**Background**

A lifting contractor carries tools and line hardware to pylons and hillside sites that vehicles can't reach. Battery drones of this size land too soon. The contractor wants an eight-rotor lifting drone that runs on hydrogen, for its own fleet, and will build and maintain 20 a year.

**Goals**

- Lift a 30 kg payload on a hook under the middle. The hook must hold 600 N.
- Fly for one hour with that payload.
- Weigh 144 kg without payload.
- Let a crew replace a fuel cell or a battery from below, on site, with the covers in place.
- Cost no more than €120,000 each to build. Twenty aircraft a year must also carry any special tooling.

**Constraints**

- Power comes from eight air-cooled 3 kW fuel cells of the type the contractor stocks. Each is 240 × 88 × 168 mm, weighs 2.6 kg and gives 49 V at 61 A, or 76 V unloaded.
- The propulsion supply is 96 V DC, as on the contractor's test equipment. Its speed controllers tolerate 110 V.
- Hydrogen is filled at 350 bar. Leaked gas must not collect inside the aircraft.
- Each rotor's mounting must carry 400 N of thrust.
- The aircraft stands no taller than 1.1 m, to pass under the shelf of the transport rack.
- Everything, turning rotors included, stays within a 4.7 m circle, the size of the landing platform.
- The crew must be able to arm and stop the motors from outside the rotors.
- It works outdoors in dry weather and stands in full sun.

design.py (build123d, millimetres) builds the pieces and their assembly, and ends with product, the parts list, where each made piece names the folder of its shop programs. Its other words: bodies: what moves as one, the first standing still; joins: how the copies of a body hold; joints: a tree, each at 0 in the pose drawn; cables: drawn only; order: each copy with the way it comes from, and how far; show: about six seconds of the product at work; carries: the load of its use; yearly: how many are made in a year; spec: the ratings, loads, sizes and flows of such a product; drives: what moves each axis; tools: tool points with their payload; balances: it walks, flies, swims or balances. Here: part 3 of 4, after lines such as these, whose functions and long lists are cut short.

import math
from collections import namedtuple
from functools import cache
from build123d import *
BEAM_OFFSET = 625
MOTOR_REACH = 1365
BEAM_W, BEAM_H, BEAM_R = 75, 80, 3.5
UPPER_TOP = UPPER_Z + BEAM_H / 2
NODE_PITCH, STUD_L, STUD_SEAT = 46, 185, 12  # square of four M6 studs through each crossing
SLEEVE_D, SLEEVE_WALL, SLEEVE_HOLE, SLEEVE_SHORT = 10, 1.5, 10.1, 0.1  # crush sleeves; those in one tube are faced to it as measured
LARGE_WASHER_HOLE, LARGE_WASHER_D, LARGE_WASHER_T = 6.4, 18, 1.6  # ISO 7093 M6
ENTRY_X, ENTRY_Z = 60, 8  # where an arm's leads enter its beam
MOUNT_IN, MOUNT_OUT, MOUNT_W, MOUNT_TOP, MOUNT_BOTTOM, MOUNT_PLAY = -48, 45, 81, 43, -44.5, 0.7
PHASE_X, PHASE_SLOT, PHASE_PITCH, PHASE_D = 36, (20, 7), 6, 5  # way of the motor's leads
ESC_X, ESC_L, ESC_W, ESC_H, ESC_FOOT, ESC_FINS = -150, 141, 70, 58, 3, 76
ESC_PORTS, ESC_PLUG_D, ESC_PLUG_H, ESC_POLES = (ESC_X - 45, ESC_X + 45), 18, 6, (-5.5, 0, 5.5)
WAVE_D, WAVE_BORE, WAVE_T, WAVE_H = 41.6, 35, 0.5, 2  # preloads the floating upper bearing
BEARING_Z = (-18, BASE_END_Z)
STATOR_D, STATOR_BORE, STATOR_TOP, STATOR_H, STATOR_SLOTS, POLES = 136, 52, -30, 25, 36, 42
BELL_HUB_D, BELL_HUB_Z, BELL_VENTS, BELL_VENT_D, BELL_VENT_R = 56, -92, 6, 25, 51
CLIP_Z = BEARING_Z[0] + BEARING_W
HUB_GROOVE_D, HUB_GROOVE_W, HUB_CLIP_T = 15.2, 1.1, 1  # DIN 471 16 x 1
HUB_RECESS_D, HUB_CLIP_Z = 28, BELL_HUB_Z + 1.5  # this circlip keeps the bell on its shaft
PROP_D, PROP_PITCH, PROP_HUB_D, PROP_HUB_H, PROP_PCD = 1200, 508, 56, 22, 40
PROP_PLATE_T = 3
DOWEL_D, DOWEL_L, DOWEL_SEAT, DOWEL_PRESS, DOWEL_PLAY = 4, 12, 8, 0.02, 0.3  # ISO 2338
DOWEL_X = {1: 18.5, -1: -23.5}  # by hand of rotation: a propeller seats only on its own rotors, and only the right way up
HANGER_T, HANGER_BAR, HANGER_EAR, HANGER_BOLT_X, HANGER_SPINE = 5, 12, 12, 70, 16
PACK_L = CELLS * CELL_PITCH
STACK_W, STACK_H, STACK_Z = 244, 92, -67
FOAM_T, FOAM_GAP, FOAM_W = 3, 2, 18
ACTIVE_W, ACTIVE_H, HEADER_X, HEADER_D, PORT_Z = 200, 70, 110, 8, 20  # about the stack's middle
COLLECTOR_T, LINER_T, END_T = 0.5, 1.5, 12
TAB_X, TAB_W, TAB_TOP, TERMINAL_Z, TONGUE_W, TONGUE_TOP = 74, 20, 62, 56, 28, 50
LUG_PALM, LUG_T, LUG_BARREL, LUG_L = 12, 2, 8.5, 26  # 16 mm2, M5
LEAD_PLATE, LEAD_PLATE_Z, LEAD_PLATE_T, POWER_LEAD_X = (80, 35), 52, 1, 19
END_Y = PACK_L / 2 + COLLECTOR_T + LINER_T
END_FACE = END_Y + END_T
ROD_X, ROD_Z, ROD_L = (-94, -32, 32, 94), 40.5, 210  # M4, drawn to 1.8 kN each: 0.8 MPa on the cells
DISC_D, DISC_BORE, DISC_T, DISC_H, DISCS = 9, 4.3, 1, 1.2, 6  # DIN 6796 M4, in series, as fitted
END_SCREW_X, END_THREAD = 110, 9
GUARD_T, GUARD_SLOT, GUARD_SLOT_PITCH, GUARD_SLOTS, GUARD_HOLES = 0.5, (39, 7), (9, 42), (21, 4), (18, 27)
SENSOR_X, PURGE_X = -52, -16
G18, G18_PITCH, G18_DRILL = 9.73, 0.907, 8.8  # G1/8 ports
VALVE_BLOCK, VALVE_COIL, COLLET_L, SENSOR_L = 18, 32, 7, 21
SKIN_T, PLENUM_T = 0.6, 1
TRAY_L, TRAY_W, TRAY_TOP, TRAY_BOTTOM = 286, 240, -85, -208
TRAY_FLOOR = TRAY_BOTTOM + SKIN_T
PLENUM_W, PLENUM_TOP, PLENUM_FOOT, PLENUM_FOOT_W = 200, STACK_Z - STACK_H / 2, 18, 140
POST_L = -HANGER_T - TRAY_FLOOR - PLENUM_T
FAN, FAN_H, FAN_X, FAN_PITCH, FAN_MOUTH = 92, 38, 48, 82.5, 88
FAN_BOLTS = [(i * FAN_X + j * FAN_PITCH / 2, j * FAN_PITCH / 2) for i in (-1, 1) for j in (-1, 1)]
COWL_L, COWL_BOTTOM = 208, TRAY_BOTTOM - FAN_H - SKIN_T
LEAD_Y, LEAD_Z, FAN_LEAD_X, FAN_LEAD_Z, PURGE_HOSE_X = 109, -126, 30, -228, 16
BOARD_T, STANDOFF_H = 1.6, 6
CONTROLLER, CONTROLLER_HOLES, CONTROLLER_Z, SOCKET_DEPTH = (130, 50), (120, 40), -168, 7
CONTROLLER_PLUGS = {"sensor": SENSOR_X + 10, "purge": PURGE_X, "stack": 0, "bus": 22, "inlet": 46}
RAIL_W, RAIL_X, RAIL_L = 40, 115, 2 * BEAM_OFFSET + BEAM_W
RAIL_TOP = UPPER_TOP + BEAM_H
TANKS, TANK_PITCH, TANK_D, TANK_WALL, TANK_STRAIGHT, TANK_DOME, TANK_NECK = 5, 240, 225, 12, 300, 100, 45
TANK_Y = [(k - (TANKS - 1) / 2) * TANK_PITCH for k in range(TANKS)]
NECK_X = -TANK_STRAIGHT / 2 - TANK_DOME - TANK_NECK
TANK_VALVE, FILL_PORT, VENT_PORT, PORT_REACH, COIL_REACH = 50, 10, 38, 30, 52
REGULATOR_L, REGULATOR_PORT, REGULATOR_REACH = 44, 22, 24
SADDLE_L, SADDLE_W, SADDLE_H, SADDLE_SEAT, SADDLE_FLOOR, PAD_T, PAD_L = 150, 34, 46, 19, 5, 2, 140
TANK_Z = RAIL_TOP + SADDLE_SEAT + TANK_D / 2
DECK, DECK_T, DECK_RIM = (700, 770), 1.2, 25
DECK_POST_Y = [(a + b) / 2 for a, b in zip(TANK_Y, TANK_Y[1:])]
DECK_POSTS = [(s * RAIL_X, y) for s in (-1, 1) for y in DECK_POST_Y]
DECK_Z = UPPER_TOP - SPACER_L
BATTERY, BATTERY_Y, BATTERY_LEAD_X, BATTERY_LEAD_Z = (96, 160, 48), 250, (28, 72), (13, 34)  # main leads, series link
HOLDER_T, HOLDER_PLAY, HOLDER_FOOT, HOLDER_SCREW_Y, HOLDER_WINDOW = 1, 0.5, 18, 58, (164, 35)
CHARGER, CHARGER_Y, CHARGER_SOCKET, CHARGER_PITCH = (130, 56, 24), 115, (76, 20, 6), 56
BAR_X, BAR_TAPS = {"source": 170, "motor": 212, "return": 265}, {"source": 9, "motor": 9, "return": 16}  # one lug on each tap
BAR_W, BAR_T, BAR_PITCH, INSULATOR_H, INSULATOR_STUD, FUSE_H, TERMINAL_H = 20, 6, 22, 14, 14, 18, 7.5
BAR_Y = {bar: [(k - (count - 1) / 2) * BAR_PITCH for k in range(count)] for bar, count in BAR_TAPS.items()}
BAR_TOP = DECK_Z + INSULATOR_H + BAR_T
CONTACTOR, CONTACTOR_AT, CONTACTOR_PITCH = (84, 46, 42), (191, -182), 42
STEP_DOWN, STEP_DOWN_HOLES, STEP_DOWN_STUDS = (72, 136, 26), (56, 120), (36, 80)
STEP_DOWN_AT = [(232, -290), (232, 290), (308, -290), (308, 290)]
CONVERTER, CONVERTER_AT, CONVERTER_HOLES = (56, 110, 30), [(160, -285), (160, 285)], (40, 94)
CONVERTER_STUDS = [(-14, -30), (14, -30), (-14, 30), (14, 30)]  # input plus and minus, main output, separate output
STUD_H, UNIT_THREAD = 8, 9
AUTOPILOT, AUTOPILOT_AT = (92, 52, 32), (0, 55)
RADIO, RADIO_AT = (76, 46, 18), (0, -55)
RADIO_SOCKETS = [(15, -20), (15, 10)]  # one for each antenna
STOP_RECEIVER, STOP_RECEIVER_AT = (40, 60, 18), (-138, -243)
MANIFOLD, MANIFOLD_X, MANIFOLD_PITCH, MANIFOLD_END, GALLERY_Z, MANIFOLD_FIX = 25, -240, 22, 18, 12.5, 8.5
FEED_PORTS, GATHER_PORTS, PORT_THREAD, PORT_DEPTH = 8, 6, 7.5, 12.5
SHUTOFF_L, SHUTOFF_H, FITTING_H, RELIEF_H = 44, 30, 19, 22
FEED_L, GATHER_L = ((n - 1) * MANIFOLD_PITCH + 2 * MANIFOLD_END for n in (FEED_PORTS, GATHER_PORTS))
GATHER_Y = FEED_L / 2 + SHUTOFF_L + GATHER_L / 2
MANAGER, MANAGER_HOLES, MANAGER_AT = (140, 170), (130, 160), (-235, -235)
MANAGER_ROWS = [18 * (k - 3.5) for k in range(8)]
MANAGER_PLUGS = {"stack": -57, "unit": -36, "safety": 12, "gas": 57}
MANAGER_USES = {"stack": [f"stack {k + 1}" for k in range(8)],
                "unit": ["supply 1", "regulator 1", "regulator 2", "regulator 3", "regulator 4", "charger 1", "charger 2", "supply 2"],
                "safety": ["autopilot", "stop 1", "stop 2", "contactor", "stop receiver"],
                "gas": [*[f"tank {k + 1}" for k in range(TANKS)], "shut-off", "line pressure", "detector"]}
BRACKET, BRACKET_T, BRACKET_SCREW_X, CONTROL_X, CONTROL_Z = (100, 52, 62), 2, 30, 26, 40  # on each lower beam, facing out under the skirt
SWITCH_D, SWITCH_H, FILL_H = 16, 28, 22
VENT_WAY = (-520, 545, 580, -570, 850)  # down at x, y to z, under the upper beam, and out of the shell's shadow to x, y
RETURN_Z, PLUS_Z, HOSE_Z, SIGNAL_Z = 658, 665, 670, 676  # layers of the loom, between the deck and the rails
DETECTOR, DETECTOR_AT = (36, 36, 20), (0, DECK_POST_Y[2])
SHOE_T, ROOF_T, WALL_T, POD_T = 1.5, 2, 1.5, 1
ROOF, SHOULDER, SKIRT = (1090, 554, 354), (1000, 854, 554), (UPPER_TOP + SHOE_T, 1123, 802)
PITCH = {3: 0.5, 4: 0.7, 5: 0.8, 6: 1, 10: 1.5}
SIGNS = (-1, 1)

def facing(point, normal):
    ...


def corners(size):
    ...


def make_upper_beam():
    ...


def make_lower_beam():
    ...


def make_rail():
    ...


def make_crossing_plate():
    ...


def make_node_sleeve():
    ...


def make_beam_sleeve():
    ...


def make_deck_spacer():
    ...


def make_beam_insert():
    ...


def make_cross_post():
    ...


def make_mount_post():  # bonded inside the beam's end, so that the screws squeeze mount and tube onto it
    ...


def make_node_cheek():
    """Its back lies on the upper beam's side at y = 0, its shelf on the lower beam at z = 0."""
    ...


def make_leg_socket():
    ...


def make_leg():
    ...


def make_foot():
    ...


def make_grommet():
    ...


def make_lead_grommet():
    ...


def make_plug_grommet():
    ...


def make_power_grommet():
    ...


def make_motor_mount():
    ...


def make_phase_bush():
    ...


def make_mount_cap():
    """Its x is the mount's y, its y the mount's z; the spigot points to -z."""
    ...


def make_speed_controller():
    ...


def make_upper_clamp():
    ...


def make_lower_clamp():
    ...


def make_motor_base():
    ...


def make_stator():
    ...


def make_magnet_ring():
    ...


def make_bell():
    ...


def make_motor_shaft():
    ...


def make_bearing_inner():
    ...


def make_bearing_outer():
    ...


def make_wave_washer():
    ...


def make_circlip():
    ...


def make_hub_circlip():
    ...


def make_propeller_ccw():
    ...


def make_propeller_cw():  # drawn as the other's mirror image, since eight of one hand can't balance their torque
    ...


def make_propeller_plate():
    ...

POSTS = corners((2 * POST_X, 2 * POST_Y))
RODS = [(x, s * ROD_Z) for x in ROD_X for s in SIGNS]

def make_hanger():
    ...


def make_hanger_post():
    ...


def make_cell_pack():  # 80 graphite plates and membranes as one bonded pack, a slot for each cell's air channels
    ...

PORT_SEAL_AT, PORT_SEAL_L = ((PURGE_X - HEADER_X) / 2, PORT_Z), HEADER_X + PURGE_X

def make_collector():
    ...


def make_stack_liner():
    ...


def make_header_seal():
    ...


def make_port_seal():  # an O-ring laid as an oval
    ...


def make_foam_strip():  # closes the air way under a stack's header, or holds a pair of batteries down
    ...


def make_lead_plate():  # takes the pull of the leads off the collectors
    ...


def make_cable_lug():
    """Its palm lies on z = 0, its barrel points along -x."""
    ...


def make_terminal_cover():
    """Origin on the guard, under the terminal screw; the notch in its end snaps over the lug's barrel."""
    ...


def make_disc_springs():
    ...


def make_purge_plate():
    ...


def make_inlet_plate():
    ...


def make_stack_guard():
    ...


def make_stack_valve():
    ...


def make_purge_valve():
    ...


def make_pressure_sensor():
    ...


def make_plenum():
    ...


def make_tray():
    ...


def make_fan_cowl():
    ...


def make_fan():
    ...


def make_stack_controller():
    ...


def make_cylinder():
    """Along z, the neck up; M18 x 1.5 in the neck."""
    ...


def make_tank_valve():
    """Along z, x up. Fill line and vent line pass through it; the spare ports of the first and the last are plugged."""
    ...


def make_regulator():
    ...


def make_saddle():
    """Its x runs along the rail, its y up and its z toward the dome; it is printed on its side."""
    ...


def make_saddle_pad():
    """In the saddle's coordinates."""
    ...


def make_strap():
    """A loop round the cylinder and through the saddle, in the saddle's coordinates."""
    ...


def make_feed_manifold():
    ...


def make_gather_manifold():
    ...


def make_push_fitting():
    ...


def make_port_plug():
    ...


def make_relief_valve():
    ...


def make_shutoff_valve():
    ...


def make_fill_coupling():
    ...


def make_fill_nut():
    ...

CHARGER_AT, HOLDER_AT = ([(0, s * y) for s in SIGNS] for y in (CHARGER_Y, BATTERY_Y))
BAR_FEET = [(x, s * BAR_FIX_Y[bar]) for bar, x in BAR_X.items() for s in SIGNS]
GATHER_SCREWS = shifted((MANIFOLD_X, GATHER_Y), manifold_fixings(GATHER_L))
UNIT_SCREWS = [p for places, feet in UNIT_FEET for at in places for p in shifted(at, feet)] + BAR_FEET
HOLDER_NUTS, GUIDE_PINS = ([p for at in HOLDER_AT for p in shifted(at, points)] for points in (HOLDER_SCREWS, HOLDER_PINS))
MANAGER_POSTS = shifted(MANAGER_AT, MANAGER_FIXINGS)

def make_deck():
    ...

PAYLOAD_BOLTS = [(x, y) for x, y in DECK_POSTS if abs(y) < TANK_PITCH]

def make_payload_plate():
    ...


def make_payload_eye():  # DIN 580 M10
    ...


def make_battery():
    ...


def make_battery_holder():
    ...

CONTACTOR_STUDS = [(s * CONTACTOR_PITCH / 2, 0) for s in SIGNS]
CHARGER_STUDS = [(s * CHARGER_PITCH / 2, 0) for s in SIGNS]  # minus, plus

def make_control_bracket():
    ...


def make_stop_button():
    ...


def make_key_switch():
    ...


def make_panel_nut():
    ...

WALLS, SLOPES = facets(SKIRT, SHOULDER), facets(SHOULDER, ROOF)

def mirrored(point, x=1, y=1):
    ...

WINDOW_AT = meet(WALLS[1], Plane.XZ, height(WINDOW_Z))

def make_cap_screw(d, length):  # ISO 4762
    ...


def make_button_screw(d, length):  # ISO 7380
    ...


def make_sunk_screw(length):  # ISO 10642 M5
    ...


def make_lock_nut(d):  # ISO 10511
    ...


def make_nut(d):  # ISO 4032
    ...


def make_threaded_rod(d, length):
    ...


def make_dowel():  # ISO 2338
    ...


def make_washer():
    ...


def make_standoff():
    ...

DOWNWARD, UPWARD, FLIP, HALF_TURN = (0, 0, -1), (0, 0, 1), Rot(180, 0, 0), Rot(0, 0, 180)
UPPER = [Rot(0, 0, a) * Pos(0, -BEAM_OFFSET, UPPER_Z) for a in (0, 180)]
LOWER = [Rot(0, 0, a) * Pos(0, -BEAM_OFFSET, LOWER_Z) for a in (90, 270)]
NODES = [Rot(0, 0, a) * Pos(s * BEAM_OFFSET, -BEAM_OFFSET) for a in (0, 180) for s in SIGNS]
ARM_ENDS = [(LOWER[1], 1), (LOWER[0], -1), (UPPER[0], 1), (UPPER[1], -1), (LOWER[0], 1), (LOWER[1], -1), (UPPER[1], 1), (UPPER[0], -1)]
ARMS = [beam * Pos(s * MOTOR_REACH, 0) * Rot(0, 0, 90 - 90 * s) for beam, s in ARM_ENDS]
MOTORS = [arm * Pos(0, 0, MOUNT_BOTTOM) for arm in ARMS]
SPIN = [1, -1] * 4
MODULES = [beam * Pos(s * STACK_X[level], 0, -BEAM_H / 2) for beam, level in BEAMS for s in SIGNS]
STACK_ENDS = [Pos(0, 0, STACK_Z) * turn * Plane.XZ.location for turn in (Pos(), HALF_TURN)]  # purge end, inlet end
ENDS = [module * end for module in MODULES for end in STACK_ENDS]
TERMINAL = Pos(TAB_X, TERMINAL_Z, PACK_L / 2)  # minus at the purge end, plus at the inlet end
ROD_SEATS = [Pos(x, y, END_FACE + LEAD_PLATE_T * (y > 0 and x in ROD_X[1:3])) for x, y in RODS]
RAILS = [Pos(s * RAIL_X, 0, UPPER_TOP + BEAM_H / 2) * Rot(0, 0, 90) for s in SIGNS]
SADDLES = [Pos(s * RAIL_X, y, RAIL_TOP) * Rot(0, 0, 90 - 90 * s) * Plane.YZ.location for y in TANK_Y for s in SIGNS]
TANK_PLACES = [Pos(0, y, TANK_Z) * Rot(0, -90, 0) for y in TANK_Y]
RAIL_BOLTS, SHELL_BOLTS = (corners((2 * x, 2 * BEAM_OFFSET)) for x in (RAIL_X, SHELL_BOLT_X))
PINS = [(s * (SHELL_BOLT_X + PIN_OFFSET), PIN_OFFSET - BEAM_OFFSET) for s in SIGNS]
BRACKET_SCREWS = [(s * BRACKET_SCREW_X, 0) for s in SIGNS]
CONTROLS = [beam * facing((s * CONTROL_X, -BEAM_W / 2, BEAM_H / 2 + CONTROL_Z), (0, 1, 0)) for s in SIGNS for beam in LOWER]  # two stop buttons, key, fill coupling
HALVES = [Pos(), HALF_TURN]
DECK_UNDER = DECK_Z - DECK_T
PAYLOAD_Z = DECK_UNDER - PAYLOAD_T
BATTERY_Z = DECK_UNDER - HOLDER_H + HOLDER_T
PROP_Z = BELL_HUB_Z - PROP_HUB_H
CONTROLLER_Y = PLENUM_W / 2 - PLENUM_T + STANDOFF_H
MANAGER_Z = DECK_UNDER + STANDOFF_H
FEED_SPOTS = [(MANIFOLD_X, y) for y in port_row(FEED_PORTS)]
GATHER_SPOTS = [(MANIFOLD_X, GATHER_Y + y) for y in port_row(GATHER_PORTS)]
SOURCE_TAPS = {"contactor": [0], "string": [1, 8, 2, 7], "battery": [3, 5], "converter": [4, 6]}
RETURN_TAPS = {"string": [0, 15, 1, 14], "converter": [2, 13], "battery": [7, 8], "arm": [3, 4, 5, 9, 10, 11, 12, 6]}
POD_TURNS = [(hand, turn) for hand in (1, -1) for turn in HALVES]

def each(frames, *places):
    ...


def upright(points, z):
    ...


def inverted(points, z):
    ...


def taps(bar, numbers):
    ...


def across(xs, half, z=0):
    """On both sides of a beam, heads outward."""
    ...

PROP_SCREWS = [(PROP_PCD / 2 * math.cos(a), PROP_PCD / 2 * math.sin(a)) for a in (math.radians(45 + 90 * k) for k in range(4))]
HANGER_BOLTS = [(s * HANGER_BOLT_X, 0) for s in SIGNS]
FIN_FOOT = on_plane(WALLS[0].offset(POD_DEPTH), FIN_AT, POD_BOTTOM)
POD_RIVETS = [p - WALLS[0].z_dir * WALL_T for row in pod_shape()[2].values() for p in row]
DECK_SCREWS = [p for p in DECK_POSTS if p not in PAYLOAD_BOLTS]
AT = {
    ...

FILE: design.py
    "Bearing inner ring": each(MOTORS, *[Pos(0, 0, z) for z in BEARING_Z]),
    "Bearing outer ring": each(MOTORS, *[Pos(0, 0, z) for z in BEARING_Z]),
    "Wave washer": each(MOTORS, Pos(0, 0, BEARING_Z[0] - WAVE_H)),
    "Dowel": [motor * Pos(DOWEL_X[hand], 0, BELL_HUB_Z + DOWEL_SEAT - DOWEL_L) for motor, hand in zip(MOTORS, SPIN)],
    "Circlip": each(MOTORS, Pos(0, 0, CLIP_Z)),
    "Hub circlip": each(MOTORS, Pos(0, 0, HUB_CLIP_Z - HUB_CLIP_T)),
    "Propeller CCW": each(MOTORS[0::2], Pos(0, 0, PROP_Z + PROP_HUB_H / 2)),
    "Propeller CW": each(MOTORS[1::2], Pos(0, 0, PROP_Z + PROP_HUB_H / 2)),
    "Propeller plate": each(MOTORS, Pos(0, 0, PROP_Z - PROP_PLATE_T)),
    "Propeller screw": each(MOTORS, *inverted(PROP_SCREWS, PROP_Z - PROP_PLATE_T)),
    "Hanger": each(MODULES, Pos(0, 0, -HANGER_T)),
    "Hanger screw": each(MODULES, *inverted(HANGER_BOLTS, -HANGER_T)),
    "Hanger post": each(MODULES, *upright(POSTS, -HANGER_T - POST_L / 2)),
    "Post screw": each(MODULES, *upright(POSTS, 0)),
    "Tray screw": each(MODULES, *inverted(POSTS, TRAY_BOTTOM)),
    "Cell pack": each(MODULES, Pos(0, 0, STACK_Z)),
    "Collector": each(ENDS, Pos(0, 0, PACK_L / 2)),
    "Cable lug": each(ENDS, TERMINAL * FLIP),
    "Tab screw": each(ENDS, TERMINAL * FLIP * Pos(0, 0, LUG_T)),
    "Tab nut": each(ENDS, TERMINAL * Pos(0, 0, COLLECTOR_T)),
    "Terminal cover": each(ENDS, Pos(TAB_X, STACK_H / 2 + GUARD_T, PACK_L / 2) * Rot(-90, 0, 0)),
    "Stack guard": MODULES,
    "Stack liner": each(ENDS, Pos(0, 0, END_Y - LINER_T)),
    "Header seal": each(ENDS, Pos(HEADER_X, PORT_Z, (PACK_L / 2 + END_Y) / 2)),
    "Port seal": each(ENDS, Pos(*PORT_SEAL_AT, (PACK_L / 2 + END_Y) / 2)),
    "Purge plate": each(MODULES, STACK_ENDS[0] * Pos(0, 0, END_Y)),
    "Inlet plate": each(MODULES, STACK_ENDS[1] * Pos(0, 0, END_Y)),
    "Tie rod": each(each(MODULES, STACK_ENDS[0]), *upright(RODS, END_FACE - 0.5)),
    "Lead plate": each(MODULES, STACK_ENDS[1] * Pos(0, 0, END_FACE)),
    "Power grommet": each(ENDS[1::2], *upright([(s * POWER_LEAD_X, TERMINAL_Z) for s in SIGNS], END_FACE + LEAD_PLATE_T)),
    "Disc springs": each(ENDS[1::2], *ROD_SEATS),
    "Rod nut": each(each(ENDS[1::2], *ROD_SEATS), Pos(0, 0, DISCS * DISC_H)),
    "Stack valve": each(ENDS[1::2], Pos(-HEADER_X, PORT_Z, END_FACE)),
    "Purge valve": each(ENDS[::2], Pos(PURGE_X, PORT_Z, END_FACE)),
    "Pressure sensor": each(MODULES, STACK_ENDS[0] * Pos(SENSOR_X, PORT_Z, END_FACE)) + [facing((MANIFOLD_X, GATHER_Y + GATHER_L / 2, DECK_Z + GALLERY_Z), (0, 1, 0))],
    "Plenum": MODULES,
    "Foam strip": each(MODULES, *upright([(s * HEADER_X, 0) for s in SIGNS], PLENUM_TOP)) + each(upright(HOLDER_AT, DECK_UNDER - FOAM_T), Rot(0, 0, 90)),
    "Plenum screw": each(MODULES, *inverted(corners((2 * END_SCREW_X, END_Y + END_FACE)), PLENUM_TOP - PLENUM_T)),
    "Lead grommet": each(MODULES, *across((CONTROLLER_PLUGS["purge"], PURGE_HOSE_X), PLENUM_W / 2, LEAD_Z)[:3], *inverted([(s * FAN_LEAD_X, LEAD_Y) for s in SIGNS], TRAY_BOTTOM),
                         *across([s * FAN_LEAD_X for s in SIGNS], PLENUM_W / 2, FAN_LEAD_Z)[2:]),
    "Plug grommet": each(MODULES, *across([CONTROLLER_PLUGS["sensor"]], PLENUM_W / 2, LEAD_Z), STACK_ENDS[1] * Pos(0, TERMINAL_Z, END_FACE + LEAD_PLATE_T)),
    "Stack controller": each(MODULES, Pos(0, CONTROLLER_Y, CONTROLLER_Z) * HALF_TURN * Plane.XZ.location),
    "Standoff": each(MODULES, *[facing((x, CONTROLLER_Y - STANDOFF_H, CONTROLLER_Z + z), (0, 1, 0)) for x, z in corners(CONTROLLER_HOLES)]) + upright(MANAGER_POSTS, DECK_UNDER),
    "Board screw": each(MODULES, *[facing((x, CONTROLLER_Y + BOARD_T, CONTROLLER_Z + z), (0, 1, 0)) for x, z in corners(CONTROLLER_HOLES)]) + upright(MANAGER_POSTS, MANAGER_Z + BOARD_T),
    "Tray": MODULES,
    "Fan": each(MODULES, *[Pos(s * FAN_X, 0, TRAY_BOTTOM - FAN_H) for s in SIGNS]),
    "Fan cowl": MODULES,
    "Fan screw": each(MODULES, *inverted(FAN_BOLTS, COWL_BOTTOM)),
    "Fan nut": each(MODULES, *upright(FAN_BOLTS, TRAY_FLOOR)),
    "Rail": RAILS,
    # for the hangers, the deck, the rails, the antennas, the brackets, the locating pins and the saddles
    "Beam insert": each(MODULES, *upright(HANGER_BOLTS, BEAM_H)) + upright(DECK_POSTS, RAIL_TOP) + inverted(RAIL_BOLTS, UPPER_TOP - BEAM_H)
    + each(UPPER, Pos(0, 0, -BEAM_H / 2) * FLIP) + each(LOWER, *inverted(BRACKET_SCREWS, -BEAM_H / 2)) + inverted(PINS, UPPER_TOP - BEAM_H)
    + inverted([(s * RAIL_X, y) for y in TANK_Y for s in SIGNS], UPPER_TOP),
    # in the rails, and for the shell
    "Beam sleeve": upright(RAIL_BOLTS, RAIL_TOP) + inverted(SHELL_BOLTS, UPPER_TOP - BEAM_H),
    "Washer": upright(RAIL_BOLTS, RAIL_TOP) + inverted(SHELL_BOLTS, UPPER_TOP - BEAM_H) + each(NODES, *upright(corners((NODE_PITCH, NODE_PITCH)), UPPER_TOP))
    + each(SADDLES, facing((0, SADDLE_FLOOR, 0), (0, 1, 0))),
    "Long bolt": upright(RAIL_BOLTS, RAIL_TOP + LARGE_WASHER_T) + inverted(SHELL_BOLTS, UPPER_TOP - BEAM_H - LARGE_WASHER_T) + inverted(DECK_SCREWS, DECK_UNDER),
    "Saddle": SADDLES,
    "Saddle screw": each(SADDLES, facing((0, SADDLE_FLOOR + LARGE_WASHER_T, 0), (0, 1, 0))),
    "Saddle pad": SADDLES,
    "Strap": SADDLES,
    "Cylinder": TANK_PLACES,
    "Tank valve": each(TANK_PLACES, Pos(0, 0, -NECK_X)),
    "Regulator": each(TANK_PLACES, Pos(0, 0, TANK_VALVE - NECK_X)),
    "Deck": [Pos()],
    "Deck spacer": upright(DECK_POSTS, UPPER_TOP),
    "Payload plate": [Pos(0, 0, PAYLOAD_Z)],
    "Payload bolt": inverted(PAYLOAD_BOLTS, PAYLOAD_Z),
    "Payload eye": inverted([(0, 0)], PAYLOAD_Z),
    "Eye nut": [Pos(0, 0, DECK_UNDER)],
    "Feed manifold": [Pos(MANIFOLD_X, 0, DECK_Z)],
    "Gather manifold": [Pos(MANIFOLD_X, GATHER_Y, DECK_Z)],
    "Shut-off valve": [Pos(MANIFOLD_X, (FEED_L + SHUTOFF_L) / 2, DECK_Z + GALLERY_Z)],
    "Push fitting": upright(FEED_SPOTS + GATHER_SPOTS[:TANKS], DECK_Z + MANIFOLD) + each(TANK_PLACES, facing((-REGULATOR_REACH, 0, TANK_VALVE + REGULATOR_PORT - NECK_X), (-1, 0, 0))),
    "Relief valve": upright(GATHER_SPOTS[TANKS:], DECK_Z + MANIFOLD),
    "Port plug": [facing((MANIFOLD_X, -FEED_L / 2, DECK_Z + GALLERY_Z), (0, -1, 0))],
    "Control bracket": each(LOWER, Pos(0, 0, BEAM_H / 2)),
    "Bracket screw": each(LOWER, *upright(BRACKET_SCREWS, BEAM_H / 2 + BRACKET_T)),
    "Fill coupling": CONTROLS[3:],
    "Fill nut": each(CONTROLS[3:], Pos(0, 0, BRACKET_T)),
    "Stop button": CONTROLS[:2],
    "Key switch": CONTROLS[2:3],
    "Panel nut": each(CONTROLS[:3], Pos(0, 0, BRACKET_T)),
    "Battery": upright([(x + s * BATTERY[0] / 2, y) for x, y in HOLDER_AT for s in SIGNS], BATTERY_Z),
    "Battery holder": upright(HOLDER_AT, DECK_UNDER),
    "Holder screw": inverted(HOLDER_NUTS, DECK_UNDER - HOLDER_T),
    "Clinch nut": upright(HOLDER_NUTS, DECK_Z),
    "Guide pin": inverted(GUIDE_PINS, DECK_Z - DECK_T),
    "Guide nut": upright(GUIDE_PINS, DECK_Z),
    "Battery controller": upright(CHARGER_AT, DECK_Z),
    "Insulator": upright(BAR_FEET, DECK_Z),
    "Bar nut": upright(BAR_FEET, BAR_TOP),
    "Bus bar": upright([(BAR_X[bar], 0) for bar in ("source", "motor")], BAR_TOP - BAR_T),
    "Return bar": upright([(BAR_X["return"], 0)], BAR_TOP - BAR_T),
    "Arm fuse": upright(taps("motor", range(1, BAR_TAPS["motor"])), BAR_TOP),
    "Battery fuse": upright(taps("source", SOURCE_TAPS["battery"]), BAR_TOP),
    "Converter fuse": upright(taps("source", SOURCE_TAPS["converter"]), BAR_TOP),
    "Terminal screw": upright(taps("source", SOURCE_TAPS["contactor"] + SOURCE_TAPS["string"]) + taps("motor", [0]) + taps("return", range(BAR_TAPS["return"])), BAR_TOP),
    "Contactor": upright([CONTACTOR_AT], DECK_Z),

    "String regulator": upright(STEP_DOWN_AT, DECK_Z),
    "Converter": upright(CONVERTER_AT, DECK_Z),
    "Unit screw": inverted(UNIT_SCREWS + GATHER_SCREWS, DECK_UNDER),
    "Flight controller": upright([AUTOPILOT_AT], DECK_Z),
    "Radio": upright([RADIO_AT], DECK_Z),
    "Stop receiver": upright([STOP_RECEIVER_AT], DECK_Z),
    "Power manager": upright([MANAGER_AT], MANAGER_Z),
    "Antenna": each(UPPER, Pos(0, 0, BEAM_H / 2)),
    "Locating pin": upright(PINS, UPPER_TOP - SLEEVE_SHORT),
    "Hydrogen detector": upright([DETECTOR_AT], ROOF[0] - ROOF_T - DETECTOR[2]),
    "Right wall": HALVES,
    "Side wall": HALVES,
    "Left wall": HALVES[::-1],
    "Shell roof": [Pos()],
    "Shell notch": [Pos()],
    "Right pod": HALVES,
    "Left pod": HALVES,
    "Pod fin": [turn * Pos(mirrored(FIN_FOOT, x=hand)) * Rot(0, 0, 45 * hand - 90) for hand, turn in POD_TURNS],
    "Pod rivet": [turn * facing(mirrored(p, x=hand), -mirrored(WALLS[0].z_dir, x=hand)) for hand, turn in POD_TURNS for p in POD_RIVETS],
    "Window": each(HALVES, Plane(WINDOW_AT - WALLS[1].z_dir * WALL_T, WALLS[1].x_dir, -WALLS[1].z_dir).location),
    "Rivet nut": inverted(SHELL_BOLTS, SKIRT[0]),
    "Shell shoe": [Pos(x, y, UPPER_TOP) * Rot(0, 0, 90 + math.copysign(45, x * y)) for x, y in SHELL_BOLTS],
}


def copies(name, shape):
    return [shape.moved(place) for place in AT[name]]


def named(name, first=0, count=None):
    return [f"{name}-{k + 1}" for k in range(first, len(AT[name]) if count is None else first + count)]


def of(unit, name, count=1):
    """The copies that belong to one arm, module or node."""
    return named(name, unit * count, count)


def world(frame, *point):
    return (frame * Pos(*point)).position


def way(frame, *direction):
    return [round(v, 4) for v in world(frame, *direction) - frame.position]


# ======== Cables and hoses: lugs and boots on the deck, in-line plugs and the ties to rails and beams are left off
def cable(d, colour, *points):
    """Straight runs through the points, with bends of 3.1 diameters."""
    points = [Vector(p) for p in points]
    through = [(points[0], points[1] - points[0])]
    for a, b, c in zip(points, points[1:], points[2:]):
        u, v = (b - a).normalized(), (c - b).normalized()
        if u.get_angle(v) > 0.5:
            reach = max(3.1 * d * math.tan(math.radians(u.get_angle(v)) / 2), d)
            through += [(b - u * reach, u), (b + v * reach, v)]
    through.append((points[-1], points[-1] - points[-2]))
    return {"d": d, "finish": colour, "through": [["frame", [round(v, 2) for v in p], [round(v, 4) for v in t.normalized()]] for p, t in through]}


def lane(start, z, end):
    """From above start at height z along y, then along x, and down onto a terminal."""
    corner = [(start[0], end[1], z)] if min(abs(start[0] - end[0]), abs(start[1] - end[1])) > 55 else []
    return [(start[0], start[1], z), *corner, (end[0], end[1], z), end]


def over(frame, points, z, end):
    points = [tuple(world(frame, *p)) for p in points]
    return points + lane(points[-1], z, end)


def link(d, colour, start, end, z):
    return cable(d, colour, start, *lane(start, z, end))


def socket(use):
    column, row = next((column, uses.index(use)) for column, uses in MANAGER_USES.items() if use in uses)
    return (MANAGER_AT[0] + MANAGER_PLUGS[column], MANAGER_AT[1] + MANAGER_ROWS[row], MANAGER_Z + BOARD_T)


def terminal(bar, tap, fused=False):
    return (BAR_X[bar], BAR_Y[bar][tap], BAR_TOP + (FUSE_H if fused else TERMINAL_H))


def lid(at, size, x=0, y=0):
    return (at[0] + x, at[1] + y, DECK_Z + size[2])


def stud(at, spot, size):
    return (at[0] + spot[0], at[1] + spot[1], DECK_Z + size[2] + STUD_H)


def autopilot(x, y):
    return lid(AUTOPILOT_AT, AUTOPILOT, x, y)


RED, BLACK, GREY, HOSE, STEEL = "red rubber", "black rubber", "grey rubber", "blue plastic", "stainless steel"


def arm_cables(k):
    (beam, s), arm, out = ARM_ENDS[k], ARMS[k], []
    plug, signal = BEAM_H / 2 + ESC_FOOT - ESC_PLUG_H, autopilot(10 * k - 35, 20 - 10 * (k % 2))
    for d, colour, lift, z, end in ((6, BLACK, -5.8, RETURN_Z, terminal("return", RETURN_TAPS["arm"][k])), (6, RED, 0.4, PLUS_Z, terminal("motor", k + 1, True)), (4, GREY, 5.8, SIGNAL_Z, signal)):
        x, level = s * (MOTOR_REACH + ESC_PORTS[0] - lift), ENTRY_Z + lift
        inside = [(x, 0, plug), (x, 0, level), (s * 1000, 0, level), (s * 800, -12, level), (s * ENTRY_X, -12, level), (s * ENTRY_X, 70 if beam in UPPER else 150 - 2 * lift, level)]
        points = [tuple(world(beam, *p)) for p in inside]
        out.append(cable(d, colour, *points, *lane(tuple(world(beam, s * ENTRY_X, 170, 0)) if beam in UPPER else points[-1], z, end)))
    for pole, y in zip(ESC_POLES, (-PHASE_PITCH, 0, PHASE_PITCH)):  # the loop lets the plug be drawn up through its grommet
        points = [(ESC_PORTS[1], pole, plug), (ESC_PORTS[1], pole, 18), (ESC_X - 15, y, 18), (ESC_X - 15, y, -16), (PHASE_X, y, -16), (PHASE_X, y, MOUNT_BOTTOM + STATOR_TOP)]
        out.append(cable(PHASE_D, BLACK, *[world(arm, *p) for p in points]))
    return out


def module_cables(k):
    module, top, port = MODULES[k], CONTROLLER_Z + CONTROLLER[1] / 2 - SOCKET_DEPTH, STACK_Z + PORT_Z
    x, valve = CONTROLLER_PLUGS, -END_FACE - VALVE_BLOCK / 2
    local = [[(SENSOR_X, -LEAD_Y, port - 6.5), (SENSOR_X, -LEAD_Y, -75), (x["sensor"], -LEAD_Y, -100), (x["sensor"], -LEAD_Y, LEAD_Z), (x["sensor"], LEAD_Y, LEAD_Z), (x["sensor"], LEAD_Y, top)],
             [(PURGE_X, -LEAD_Y, port - VALVE_COIL), (PURGE_X, -LEAD_Y, LEAD_Z), (PURGE_X, LEAD_Y, LEAD_Z), (PURGE_X, LEAD_Y, top)],
             [(HEADER_X, LEAD_Y, port - VALVE_COIL), (HEADER_X, LEAD_Y, LEAD_Z), (x["inlet"], LEAD_Y, LEAD_Z), (x["inlet"], LEAD_Y, top)],
             [(x["stack"], 60, STACK_Z + ACTIVE_H / 2), (x["stack"], 60, STACK_Z + TERMINAL_Z), (x["stack"], LEAD_Y, STACK_Z + TERMINAL_Z), (x["stack"], LEAD_Y, top)],
             *[[(s * FAN_LEAD_X, FAN / 2, FAN_LEAD_Z), (s * FAN_LEAD_X, LEAD_Y, FAN_LEAD_Z), (s * FAN_LEAD_X, LEAD_Y, 2 * CONTROLLER_Z - top)] for s in SIGNS]]
    purge = [(PURGE_X + VALVE_BLOCK / 2 + COLLET_L, valve, port), (PURGE_HOSE_X, valve, port), (PURGE_HOSE_X, valve - 7, LEAD_Z), (PURGE_HOSE_X, -FAN_MOUTH, LEAD_Z)]
    return [*[cable(3, GREY, *[world(module, *p) for p in points]) for points in local], cable(4, "black plastic", *[world(module, *p) for p in purge]),
            cable(4, GREY, *over(module, [(x["bus"], LEAD_Y, top), (x["bus"], LEAD_Y, -60), (50, 145, -60)], SIGNAL_Z, socket(f"stack {k + 1}"))),
            cable(6, HOSE, *over(module, [(HEADER_X, END_FACE + VALVE_BLOCK + COLLET_L, port), (HEADER_X, 160, port)], HOSE_Z, (*FEED_SPOTS[k], DECK_Z + MANIFOLD + FITTING_H)))]


def string_cables(k):
    """The two stacks under one beam, in series, and their regulator."""
    first, second = MODULES[2 * k:2 * k + 2]
    at, z = STEP_DOWN_AT[k], STACK_Z + TERMINAL_Z
    lead = lambda s, reach: [(s * x, s * (LUG_BARREL - PACK_L) / 2, z) for x in (TAB_X - LUG_L, POWER_LEAD_X)] + [(s * POWER_LEAD_X, reach, z)]  # 1: minus, -1: plus
    out_plus, in_plus, out_minus, in_minus = (stud(at, (x, y * math.copysign(1, at[1])), STEP_DOWN) for x, y in corners(STEP_DOWN_STUDS))
    return [cable(7, RED, *over(first, lead(-1, 175), PLUS_Z, in_plus)),
            cable(7, RED, *[world(first, *p) for p in lead(1, 130)], *[world(second, *p) for p in lead(-1, 130)[::-1]]),
            cable(7, BLACK, *over(second, lead(1, 175), RETURN_Z, in_minus)),
            link(7, RED, out_plus, terminal("source", SOURCE_TAPS["string"][k]), PLUS_Z),
            link(7, BLACK, out_minus, terminal("return", RETURN_TAPS["string"][k]), RETURN_Z),
            link(3, GREY, lid(at, STEP_DOWN), socket(f"regulator {k + 1}"), SIGNAL_Z)]


def battery_cables(k):
    """A pair of batteries in series plugs into its controller from below; their thermistors share the plug."""
    s, at, (inner, outer), (low, high) = SIGNS[k], CHARGER_AT[k], BATTERY_LEAD_X, [BATTERY_Z + z for z in BATTERY_LEAD_Z]
    y, plug = s * (BATTERY_Y - BATTERY[1] / 2), DECK_Z - CHARGER_SOCKET[2]
    minus, plus = (stud(at, spot, CHARGER) for spot in CHARGER_STUDS)
    return [cable(8, RED, (-outer, y, high), (-outer, y - 28 * s, high), (outer, y - 28 * s, high), (outer, y, high)),
            *[cable(d, colour, (x, y, low), (x, at[1], low), (x, at[1], plug)) for d, colour, x in ((8, RED, inner), (8, BLACK, -inner), (3, GREY, inner - 10), (3, GREY, 10 - inner))],
            link(8, RED, plus, terminal("source", SOURCE_TAPS["battery"][k], True), PLUS_Z),
            link(8, BLACK, minus, terminal("return", RETURN_TAPS["battery"][k]), RETURN_Z),
            link(3, GREY, lid(at, CHARGER, -50, -20 * s), socket(f"charger {k + 1}"), SIGNAL_Z)]


def supply_cables(k):
    """One of the two 24 V supplies, and the key's pole that starts it."""
    at, charger = CONVERTER_AT[k], CHARGER_AT[k]
    plus, minus, main, spare = (stud(at, spot, CONVERTER) for spot in CONVERTER_STUDS)
    return [link(3, RED, plus, terminal("source", SOURCE_TAPS["converter"][k], True), PLUS_Z),
            link(3, BLACK, minus, terminal("return", RETURN_TAPS["converter"][k]), RETURN_Z),
            link(6, GREY, main, socket(f"supply {k + 1}"), HOSE_Z),
            link(3, GREY, spare, autopilot(38, -10 * k), SIGNAL_Z),
            cable(3, GREY, *over(CONTROLS[2], [(4 * SIGNS[k], 0, SWITCH_H), (4 * SIGNS[k], 0, 130)], SIGNAL_Z, lid(charger, CHARGER, 50, -20 * SIGNS[k]))),
            link(3, GREY, lid(charger, CHARGER, 50, 20 * SIGNS[k]), lid(at, CONVERTER), SIGNAL_Z)]


def deck_cables():
    sensor = (MANIFOLD_X, GATHER_Y + GATHER_L / 2 + SENSOR_L, DECK_Z + GALLERY_Z)
    return [*[link(12, RED, stud(CONTACTOR_AT, spot, CONTACTOR), terminal(bar, 0), 695) for spot, bar in zip(CONTACTOR_STUDS, ("source", "motor"))],
            link(4, GREY, lid(CONTACTOR_AT, CONTACTOR), socket("contactor"), SIGNAL_Z),
            link(3, GREY, lid(STOP_RECEIVER_AT, STOP_RECEIVER), socket("stop receiver"), 640),  # under the loom
            *[cable(4, GREY, *over(CONTROLS[k], [(0, 0, SWITCH_H), (0, 0, 130)], SIGNAL_Z, socket(f"stop {k + 1}"))) for k in (0, 1)],
            link(3, GREY, (MANIFOLD_X, (FEED_L + SHUTOFF_L) / 2, DECK_Z + GALLERY_Z + SHUTOFF_H), socket("shut-off"), SIGNAL_Z),
            cable(3, GREY, sensor, *over(Pos(), [(sensor[0], sensor[1] + 15, sensor[2])], SIGNAL_Z, socket("line pressure"))),
            link(3, GREY, (*DETECTOR_AT, ROOF[0] - ROOF_T - DETECTOR[2]), socket("detector"), SIGNAL_Z),
            link(4, GREY, autopilot(-20, -10), socket("autopilot"), SIGNAL_Z),
            link(3, GREY, autopilot(10, -15), lid(RADIO_AT, RADIO), RETURN_Z),
            *[cable(3, BLACK, *lane(tuple(world(beam, 0, 10, 0)), UPPER_TOP + 4, autopilot(-38, 10 * k - 10))) for k, beam in enumerate(UPPER)],
            *[cable(3, BLACK, *lane((10, s * BEAM_OFFSET), UPPER_TOP + 4, lid(RADIO_AT, RADIO, *spot))) for s, spot in zip(SIGNS, RADIO_SOCKETS)]]


def gas_lines():
    outlet, fill, vent, coil = (NECK_X - z for z in (TANK_VALVE + REGULATOR_PORT, FILL_PORT, VENT_PORT, TANK_VALVE / 2))
    relief, coupling, neighbours = GATHER_SPOTS[TANKS], world(CONTROLS[3], 0, 0, FILL_H), list(zip(TANK_Y, TANK_Y[1:]))
    x, y, z, end_x, end_y = VENT_WAY
    out = lambda high, drop: [(x, y - drop, high), (x, y - drop, z - drop), (x, end_y - 100, z - drop), (end_x, end_y - 50, z - drop), (end_x, end_y, z - drop)]
    lines = [cable(6, HOSE, (*relief, DECK_Z + MANIFOLD + RELIEF_H), (*relief, HOSE_Z), (relief[0], y - 8, HOSE_Z), *out(HOSE_Z, 8)),
             cable(6, STEEL, (vent, TANK_Y[-1] + PORT_REACH, TANK_Z), (vent, y, TANK_Z), (vent, y, 700), *out(700, 0)),
             cable(3.2, STEEL, (fill, TANK_Y[0] - PORT_REACH, TANK_Z), (fill, -y, TANK_Z), (fill, -y, 700), (x, -y, 700), (x, coupling.Y, 700), (x, coupling.Y, coupling.Z), coupling)]
    for d, port in ((3.2, fill), (6, vent)):  # a loop between two cylinders takes up their movement
        lines += [cable(d, STEEL, *[(port, a + along, TANK_Z - drop) for along, drop in ((PORT_REACH, 0), (90, 0), (90, 50), (b - a - 90, 50), (b - a - 90, 0), (b - a - PORT_REACH, 0))]) for a, b in neighbours]
    for k, (tank, spot) in enumerate(zip(TANK_Y, GATHER_SPOTS)):
        top = TANK_Z + COIL_REACH
        lines += [link(6, HOSE, (outlet, tank, TANK_Z - REGULATOR_REACH - FITTING_H), (*spot, DECK_Z + MANIFOLD + FITTING_H), HOSE_Z),
                  cable(4, GREY, *over(Pos(), [(coil, tank, top), (coil, tank, top + 16), (coil - 30, tank - math.copysign(45, tank), top + 16)], SIGNAL_Z, socket(f"tank {k + 1}")))]
    return lines


# ======== Order of assembly
def put(names, side=None, travel=60, **more):
    return {"put": names, **({"from": [round(v, 4) for v in side], "travel": travel} if side else {}), **more}


def group(name, steps, side, travel):
    return [{"group": name, "steps": steps}, put(["@" + name], side, travel)]


def frame_steps():
    inserts = named("Beam insert")
    steps = [put(["Lower beam-1"]), put(named("Crossing plate", 1, 2), UPWARD), put(named("Upper beam"), UPWARD), put(["Crossing plate-1", "Crossing plate-4"], DOWNWARD), put(["Lower beam-2"], DOWNWARD),
             put(named("Node sleeve"), UPWARD, 180), put(named("Leg socket"), DOWNWARD), put(named("Node stud"), UPWARD, 200), put(named("Washer", 8, 16), UPWARD, 20), put(named("Node nut"), UPWARD, 20),
             put(named("Leg"), DOWNWARD, 90), put(named("Foot"), DOWNWARD, 40),
             put(named("Cross post"), (0, 1, 0), 90), put(named("Node cheek"), UPWARD, 170)]
    for k, node in enumerate(NODES):
        steps += [put(of(k, "Socket screw", 2), way(node, 0, -1, 0), 30), put(named("Cheek screw", 4 * k, 2), way(node, 0, -1, 0), 50), put(named("Cheek screw", 4 * k + 2, 2), way(node, 0, 1, 0), 50)]
    steps += [put(named("Grommet", 0, 16), UPWARD, 20), *[put(named("Grommet", 16 + k, 1), way(beam, 0, 1, 0), 20) for k, (beam, _) in enumerate(ARM_ENDS)],
              put(inserts[:16], UPWARD, 100), put(inserts[24:36] + named("Beam sleeve", 4, 4), DOWNWARD, 100), put(named("Hanger"), DOWNWARD, 30), put(named("Hanger screw"), DOWNWARD, 30),
              put(named("Rail"), UPWARD), put(inserts[16:24] + named("Beam sleeve", 0, 4), UPWARD, 100), put(inserts[36:], DOWNWARD, 100), put(named("Washer", 0, 4), UPWARD), put(named("Long bolt", 0, 4), UPWARD, 120)]
    return steps


def arm_steps(k):
    arm, outward = ARMS[k], way(ARMS[k], 1, 0, 0)
    inner, outer = of(k, "Bearing inner ring", 2), of(k, "Bearing outer ring", 2)
    rotor = [put(of(k, "Bell")), put(of(k, "Magnet ring"), UPWARD), put(of(k, "Motor shaft"), UPWARD, 100), put(of(k, "Hub circlip") + of(k, "Dowel"), DOWNWARD, 40), put([inner[1], outer[1]], UPWARD, 70)]
    motor = [put(of(k, "Motor base")), put(of(k, "Stator"), DOWNWARD), *group(f"rotor {k + 1}", rotor, DOWNWARD, 90),
             put(of(k, "Wave washer"), UPWARD, 30), put([inner[0], outer[0]], UPWARD, 30), put(of(k, "Circlip"), UPWARD, 20), put(of(k, "Motor mount"), UPWARD),
             put(of(k, "Motor screw", 4), path=[[0, 0, 25], way(arm, -100, 0, 0)]), put(of(k, "Phase bush"), UPWARD, 20)]
    # The phase leads go into the beam ahead of the mount, and are drawn up through their grommet before the cap goes on.
    return [*[put([name], outward, 90) for name in of(k, "Mount post", 2)], *group(f"motor {k + 1}", motor, outward, 130),
            put(named("Mount screw", 4 * k, 2), way(arm, 0, -1, 0), 25), put(named("Mount screw", 4 * k + 2, 2), way(arm, 0, 1, 0), 25), put(of(k, "Mount cap"), outward, 20)]


def module_steps(k):
    inner, outer = way(MODULES[k], 0, 1, 0), way(MODULES[k], 0, -1, 0)
    collectors, liners, screws, nuts = (of(k, name, 2) for name in ("Collector", "Stack liner", "Tab screw", "Tab nut"))
    seals = [of(2 * k + end, "Header seal") + of(2 * k + end, "Port seal") for end in (0, 1)]
    grommets, large = of(k, "Lead grommet", 7), of(k, "Plug grommet", 3)
    plenum = [put(of(k, "Plenum")), put(grommets[:2] + large[:1], outer, 10), put(grommets[2:3] + large[1:2], inner, 10), put(of(k, "Foam strip", 2), UPWARD, 10),
              put(of(k, "Standoff", 4), outer, 20), put(of(k, "Stack controller"), inner, 20), put(of(k, "Board screw", 4), inner, 20)]
    tray = [put(of(k, "Tray")), put(of(k, "Fan", 2), DOWNWARD), put(of(k, "Fan cowl"), DOWNWARD), put(of(k, "Fan screw", 4), DOWNWARD), put(of(k, "Fan nut", 4), UPWARD, 140),
            put(grommets[3:5], DOWNWARD, 10), put(grommets[5:], inner, 10)]
    stack = [put(of(k, "Purge plate")), put(of(k, "Tie rod", len(RODS)), inner, 30),
             *[put(layer, inner, 220) for layer in (liners[:1], collectors[:1], seals[0], of(k, "Cell pack"), collectors[1:], liners[1:], seals[1], of(k, "Inlet plate"))],
             put(of(k, "Lead plate"), inner, 30), put(of(k, "Disc springs", len(RODS)), inner, 30), put(of(k, "Rod nut", len(RODS)) + of(k, "Power grommet", 2) + large[2:] + of(k, "Stack valve"), inner, 30),
             put(of(k, "Stack guard"), UPWARD, 120), put(of(k, "Cable lug", 2), UPWARD, 30), put(screws[:1], inner, 25), put(screws[1:], outer, 25), put(nuts[:1], outer, 20), put(nuts[1:], inner, 20),
             put(of(k, "Terminal cover", 2), UPWARD, 30), put(of(k, "Purge valve"), outer, 30), put(of(k, "Pressure sensor"), outer, 30),
             *group(f"plenum {k + 1}", plenum, DOWNWARD, 40), put(of(k, "Plenum screw", 4), DOWNWARD, 110),
             *group(f"tray {k + 1}", tray, DOWNWARD, 140), put(of(k, "Hanger post", 4), UPWARD, 210), put(of(k, "Tray screw", 4), DOWNWARD)]
    return group(f"module {k + 1}", stack, DOWNWARD, 60)


def battery_steps(k):
    """Straight up onto the guide pins; no cable but the batteries' own lies under the deck."""
    holder = [put(of(k, "Battery holder")), *[put([name], UPWARD) for name in of(k, "Battery", 2)]]
    return [*group(f"batteries {k + 1}", holder, DOWNWARD, 200), put(of(k, "Holder screw", 4), DOWNWARD, 70)]


def control_steps(k):
    inward, (heads, nuts) = way(LOWER[k], 0, 1, 0), ((["Key switch-1"], ["Panel nut-3"]), (["Fill coupling-1"], ["Fill nut-1"]))[k]
    return [put(of(k, "Control bracket"), UPWARD), put(of(k, "Bracket screw", 2), UPWARD, 30), put(of(k, "Stop button") + heads, way(LOWER[k], 0, -1, 0), 40), put(of(k, "Panel nut") + nuts, inward, 40)]


def deck_steps():
    gas = [put(["Feed manifold-1"]), put(["Port plug-1"], (0, -1, 0), 20), *[put([name], (0, 1, 0), 20) for name in ("Shut-off valve-1", "Gather manifold-1", "Pressure sensor-9")],
           put(named("Push fitting", 0, FEED_PORTS + TANKS) + ["Relief valve-1"], UPWARD, 30)]
    units = [copy for name in ("Insulator", "Contactor", "String regulator", "Converter", "Battery controller", "Flight controller", "Radio", "Stop receiver", "Power manager") for copy in named(name)]
    deck = [put(["Deck-1"]), put(named("Clinch nut"), UPWARD, 20), put(named("Standoff", 32) + named("Foam strip", 16) + named("Guide pin"), DOWNWARD, 50), put(named("Guide nut"), UPWARD, 20),
            put(units, UPWARD), *group("manifolds", gas, UPWARD, 60), put(named("Unit screw"), DOWNWARD, 30), put(named("Board screw", 32) + named("Bus bar") + ["Return bar-1"], UPWARD),
            put([copy for name in ("Bar nut", "Arm fuse", "Battery fuse", "Converter fuse", "Terminal screw") for copy in named(name)], UPWARD), put(named("Deck spacer"), UPWARD)]
    hook = [put(["Payload plate-1"]), put(["Payload eye-1"], DOWNWARD, 30), put(["Eye nut-1"], UPWARD, 30)]
    return [*group("deck", deck, DOWNWARD, 200), put(named("Long bolt", 8), DOWNWARD, 120), *group("hook", hook, DOWNWARD, 40), put(named("Payload bolt"), DOWNWARD, 130)]


def shell_steps():
    pods = named("Right pod") + named("Left pod")
    shell = [put(["Right wall-1"]), put(["Side wall-1"], (-1, 0, 0)), put(["Left wall-2"], WALLS[2].z_dir), put(["Shell notch-1"], (-1, 0, 0)),
             put(["Right wall-2"], (-1, 0, 0)), put(["Side wall-2"], (1, 0, 0)), put(["Left wall-1"], WALLS[5].z_dir), put(named("Rivet nut"), DOWNWARD, 30), put(named("Shell shoe"), DOWNWARD, 20), put(["Shell roof-1"], UPWARD, 120),
             put(["Hydrogen detector-1"], DOWNWARD), *[put([name], way(turn, *-WALLS[1].z_dir), 30) for name, turn in zip(named("Window"), HALVES)]]
    for k, (hand, turn) in enumerate(POD_TURNS):
        normal = mirrored(WALLS[0].z_dir, x=hand)
        shell += [put([pods[k]], way(turn, *normal)), put(of(k, "Pod rivet", 4), way(turn, *-normal), 20), put(of(k, "Pod fin"), UPWARD)]
    return [*group("shell", shell, UPWARD, 450), put(named("Washer", 4, 4), DOWNWARD), put(named("Long bolt", 4, 4), DOWNWARD, 120)]


order = [
    *frame_steps(),
    *[step for k in range(8) for step in arm_steps(k)],
    put(named("Speed controller") + named("Antenna") + named("Locating pin"), UPWARD), put(named("Upper clamp"), UPWARD),
    *[put(of(k, "Lower clamp", 2), path=[way(arm, -40, 0, 0), [0, 0, -60]]) for k, arm in enumerate(ARMS)], put(named("Clamp screw"), UPWARD, 70),
    *control_steps(0), *control_steps(1),
    *deck_steps(),
    *[step for k in range(8) for step in module_steps(k)], put(named("Post screw"), UPWARD, 30),
    put(named("Saddle"), UPWARD), put(named("Washer", 24), UPWARD), put(named("Saddle screw"), UPWARD), put(named("Saddle pad"), UPWARD), put(named("Cylinder"), UPWARD, 150),
    put(named("Tank valve"), (-1, 0, 0), 40), put(named("Regulator"), (-1, 0, 0), 40), put(named("Push fitting", FEED_PORTS + TANKS), DOWNWARD, 20), put(named("Strap"), in_place="threaded"),
    *shell_steps(), *battery_steps(0), *battery_steps(1),
    put(named("Propeller CCW") + named("Propeller CW"), DOWNWARD), put(named("Propeller plate"), DOWNWARD, 20), put(named("Propeller screw"), DOWNWARD),
]


# ======== The product
def made(folder, material, finish, **more):
    return {"folder": folder, "material": material, "finish": finish, **more}


def bought(name, material, finish, grams, *threads, **more):
    return {"bought": name, "material": material, "finish": finish, "grams": grams, **({"threads": list(threads)} if threads else {}), **more}


def thread(male, d, start, end, pitch=None):
    """Along z, or between two points."""
    start, end = ([0, 0, v] if isinstance(v, (int, float)) else list(v) for v in (start, end))
    return {"male": male, "d": d, "pitch": pitch or PITCH[d], "from": start, "to": end}


def fixings(points):
    return [thread(False, 4, (x, y, 0), (x, y, UNIT_THREAD)) for x, y in points]


def pairs(first, second, how):
    """Each of the first copies with the one of the second that it belongs to."""
    return [[copy, second[k * len(second) // len(first)], how] for k, copy in enumerate(first)]


BAR, SHEET, SECTION = "aluminium 6061-T6", "aluminium 5052-H32", "aluminium 6063-T6"
COPPER, SHAFT_STEEL, SHELL, GUARD = "copper", "stainless steel 420", "ASA", "PC"
SHELL_GREY, CARBON, CASE_GREY, BRIGHT = "#8f9694 paint", "#39393b paint", "#6e6e70 paint", "aluminium"
G18_MALE = thread(True, G18, 0, -6, G18_PITCH)
MOTOR = "frameless outrunner motor 136 x 25, 36 slots, 42 poles, 42 KV, 100 V, 3 kW, 7 kW peak"
FUSE_STUD = thread(True, 6, 0, -BAR_T - 1)
BEARING = "ball bearing 6004 2RS C3, 20 x 42 x 12"
STOP = "latching mushroom stop switch M16 x 1, one break and one make contact, 24 V 3 A"
FILL = "hydrogen fill coupling 350 bar with check valve, bulkhead M16 x 1"
PROPELLERS = [f"Propeller {('CCW', 'CW')[k % 2]}-{k // 2 + 1}" for k in range(8)]
INSERT_TUBES = [*[beam for beam in named("Upper beam") + named("Lower beam") for _ in range(4)], *[rail for rail in named("Rail") for _ in DECK_POST_Y],
                *named("Upper beam") * 3, *[beam for beam in named("Lower beam") for _ in BRACKET_SCREWS], *["Upper beam-1"] * len(PINS), *named("Rail") * TANKS]
ARM_TUBES = [(named("Upper beam") + named("Lower beam"))[(UPPER + LOWER).index(beam)] for beam, _ in ARM_ENDS]
WALL_RING = ["Right wall-1", "Side wall-1", "Left wall-2", "Right wall-2", "Side wall-2", "Left wall-1"]
FOOTED_WALLS = [WALL_RING[k] for k in (5, 3, 0, 2)]
ROTORS = [f"rotor {k + 1}" for k in range(8)]

if __name__ == "__main__":
    assembly = Compound(children=[
        *copies("Upper beam", make_upper_beam()),  # Upper beam
        *copies("Lower beam", make_lower_beam()),  # Lower beam
        *copies("Crossing plate", make_crossing_plate()),  # Crossing plate
        *copies("Node sleeve", make_node_sleeve()),  # Node sleeve
        *copies("Node stud", make_threaded_rod(6, STUD_L)),  # Node stud
        *copies("Node nut", make_nut(6)),  # Node nut
        *copies("Node cheek", make_node_cheek()),  # Node cheek
        *copies("Cheek screw", make_button_screw(5, 12)),  # Cheek screw
        *copies("Cross post", make_cross_post()),  # Cross post
        *copies("Mount post", make_mount_post()),  # Mount post
        *copies("Leg socket", make_leg_socket()),  # Leg socket
        *copies("Socket screw", make_cap_screw(4, 16)),  # Socket screw
        *copies("Leg", make_leg()),  # Leg
        *copies("Foot", make_foot()),  # Foot
        *copies("Grommet", make_grommet()),  # Grommet
        *copies("Motor mount", make_motor_mount()),  # Motor mount
        *copies("Phase bush", make_phase_bush()),  # Phase bush
        *copies("Mount cap", make_mount_cap()),  # Mount cap
        *copies("Mount screw", make_button_screw(5, 12)),  # Mount screw
        *copies("Motor screw", make_sunk_screw(16)),  # Motor screw
        *copies("Speed controller", make_speed_controller()),  # Speed controller
        *copies("Upper clamp", make_upper_clamp()),  # Upper clamp
        *copies("Lower clamp", make_lower_clamp()),  # Lower clamp
        *copies("Clamp screw", make_cap_screw(4, 55)),  # Clamp screw
        *copies("Motor base", make_motor_base()),  # Motor base
        *copies("Stator", make_stator()),  # Stator
        *copies("Magnet ring", make_magnet_ring()),  # Magnet ring
        *copies("Bell", make_bell()),  # Bell
        *copies("Motor shaft", make_motor_shaft()),  # Motor shaft
        *copies("Bearing inner ring", make_bearing_inner()),  # Bearing inner ring
        *copies("Bearing outer ring", make_bearing_outer()),  # Bearing outer ring
        *copies("Wave washer", make_wave_washer()),  # Wave washer
        *copies("Dowel", make_dowel()),  # Dowel
        *copies("Circlip", make_circlip()),  # Circlip
        *copies("Hub circlip", make_hub_circlip()),  # Hub circlip
        *copies("Propeller CCW", make_propeller_ccw()),  # Propeller CCW
        *copies("Propeller CW", make_propeller_cw()),  # Propeller CW
        *copies("Propeller plate", make_propeller_plate()),  # Propeller plate
        *copies("Propeller screw", make_cap_screw(5, 40)),  # Propeller screw
        *copies("Hanger", make_hanger()),  # Hanger
        *copies("Hanger screw", make_button_screw(6, 20)),  # Hanger screw
        *copies("Hanger post", make_hanger_post()),  # Hanger post
        *copies("Post screw", make_button_screw(5, 16)),  # Post screw
        *copies("Tray screw", make_button_screw(5, 12)),  # Tray screw
        *copies("Cell pack", make_cell_pack()),  # Cell pack
        *copies("Collector", make_collector()),  # Collector
        *copies("Cable lug", make_cable_lug()),  # Cable lug
        *copies("Terminal cover", make_terminal_cover()),  # Terminal cover
        *copies("Stack guard", make_stack_guard()),  # Stack guard
        *copies("Tab screw", make_button_screw(5, 10)),  # Tab screw
        *copies("Tab nut", make_lock_nut(5)),  # Tab nut
        *copies("Stack liner", make_stack_liner()),  # Stack liner
        *copies("Header seal", make_header_seal()),  # Header seal
        *copies("Port seal", make_port_seal()),  # Port seal
        *copies("Purge plate", make_purge_plate()),  # Purge plate
        *copies("Inlet plate", make_inlet_plate()),  # Inlet plate
        *copies("Tie rod", make_threaded_rod(4, ROD_L)),  # Tie rod
        *copies("Lead plate", make_lead_plate()),  # Lead plate
        *copies("Power grommet", make_power_grommet()),  # Power grommet
        *copies("Disc springs", make_disc_springs()),  # Disc springs
        *copies("Rod nut", make_lock_nut(4)),  # Rod nut
        *copies("Stack valve", make_stack_valve()),  # Stack valve
        *copies("Purge valve", make_purge_valve()),  # Purge valve
        *copies("Pressure sensor", make_pressure_sensor()),  # Pressure sensor
        *copies("Plenum", make_plenum()),  # Plenum
        *copies("Foam strip", make_foam_strip()),  # Foam strip
        *copies("Plenum screw", make_button_screw(4, 8)),  # Plenum screw
        *copies("Lead grommet", make_lead_grommet()),  # Lead grommet
        *copies("Plug grommet", make_plug_grommet()),  # Plug grommet
        *copies("Stack controller", make_stack_controller()),  # Stack controller
        *copies("Standoff", make_standoff()),  # Standoff
        *copies("Board screw", make_button_screw(3, 6)),  # Board screw
        *copies("Tray", make_tray()),  # Tray
        *copies("Fan", make_fan()),  # Fan
        *copies("Fan cowl", make_fan_cowl()),  # Fan cowl
        *copies("Fan screw", make_cap_screw(4, 45)),  # Fan screw
        *copies("Fan nut", make_lock_nut(4)),  # Fan nut
        *copies("Rail", make_rail()),  # Rail
        *copies("Beam insert", make_beam_insert()),  # Beam insert
        *copies("Beam sleeve", make_beam_sleeve()),  # Beam sleeve
        *copies("Washer", make_washer()),  # Washer
        *copies("Long bolt", make_cap_screw(6, 100)),  # Long bolt
        *copies("Saddle", make_saddle()),  # Saddle
        *copies("Saddle screw", make_button_screw(6, 20)),  # Saddle screw
        *copies("Saddle pad", make_saddle_pad()),  # Saddle pad
        *copies("Strap", make_strap()),  # Strap
        *copies("Cylinder", make_cylinder()),  # Cylinder
        *copies("Tank valve", make_tank_valve()),  # Tank valve
        *copies("Regulator", make_regulator()),  # Regulator
        *copies("Deck", make_deck()),  # Deck
        *copies("Deck spacer", make_deck_spacer()),  # Deck spacer
        *copies("Payload plate", make_payload_plate()),  # Payload plate
        *copies("Payload bolt", make_cap_screw(6, 110)),  # Payload bolt
        *copies("Payload eye", make_payload_eye()),  # Payload eye
        *copies("Eye nut", make_nut(10)),  # Eye nut
        *copies("Feed manifold", make_feed_manifold()),  # Feed manifold
        *copies("Gather manifold", make_gather_manifold()),  # Gather manifold
        *copies("Shut-off valve", make_shutoff_valve()),  # Shut-off valve
        *copies("Push fitting", make_push_fitting()),  # Push fitting
        *copies("Relief valve", make_relief_valve()),  # Relief valve
        *copies("Port plug", make_port_plug()),  # Port plug
        *copies("Control bracket", make_control_bracket()),  # Control bracket
        *copies("Bracket screw", make_button_screw(6, 20)),  # Bracket screw
        *copies("Fill coupling", make_fill_coupling()),  # Fill coupling
        *copies("Fill nut", make_fill_nut()),  # Fill nut
        *copies("Stop button", make_stop_button()),  # Stop button
        *copies("Key switch", make_key_switch()),  # Key switch
        *copies("Panel nut", make_panel_nut()),  # Panel nut
        *copies("Battery", make_battery()),  # Battery

        *copies("Battery holder", make_battery_holder()),  # Battery holder
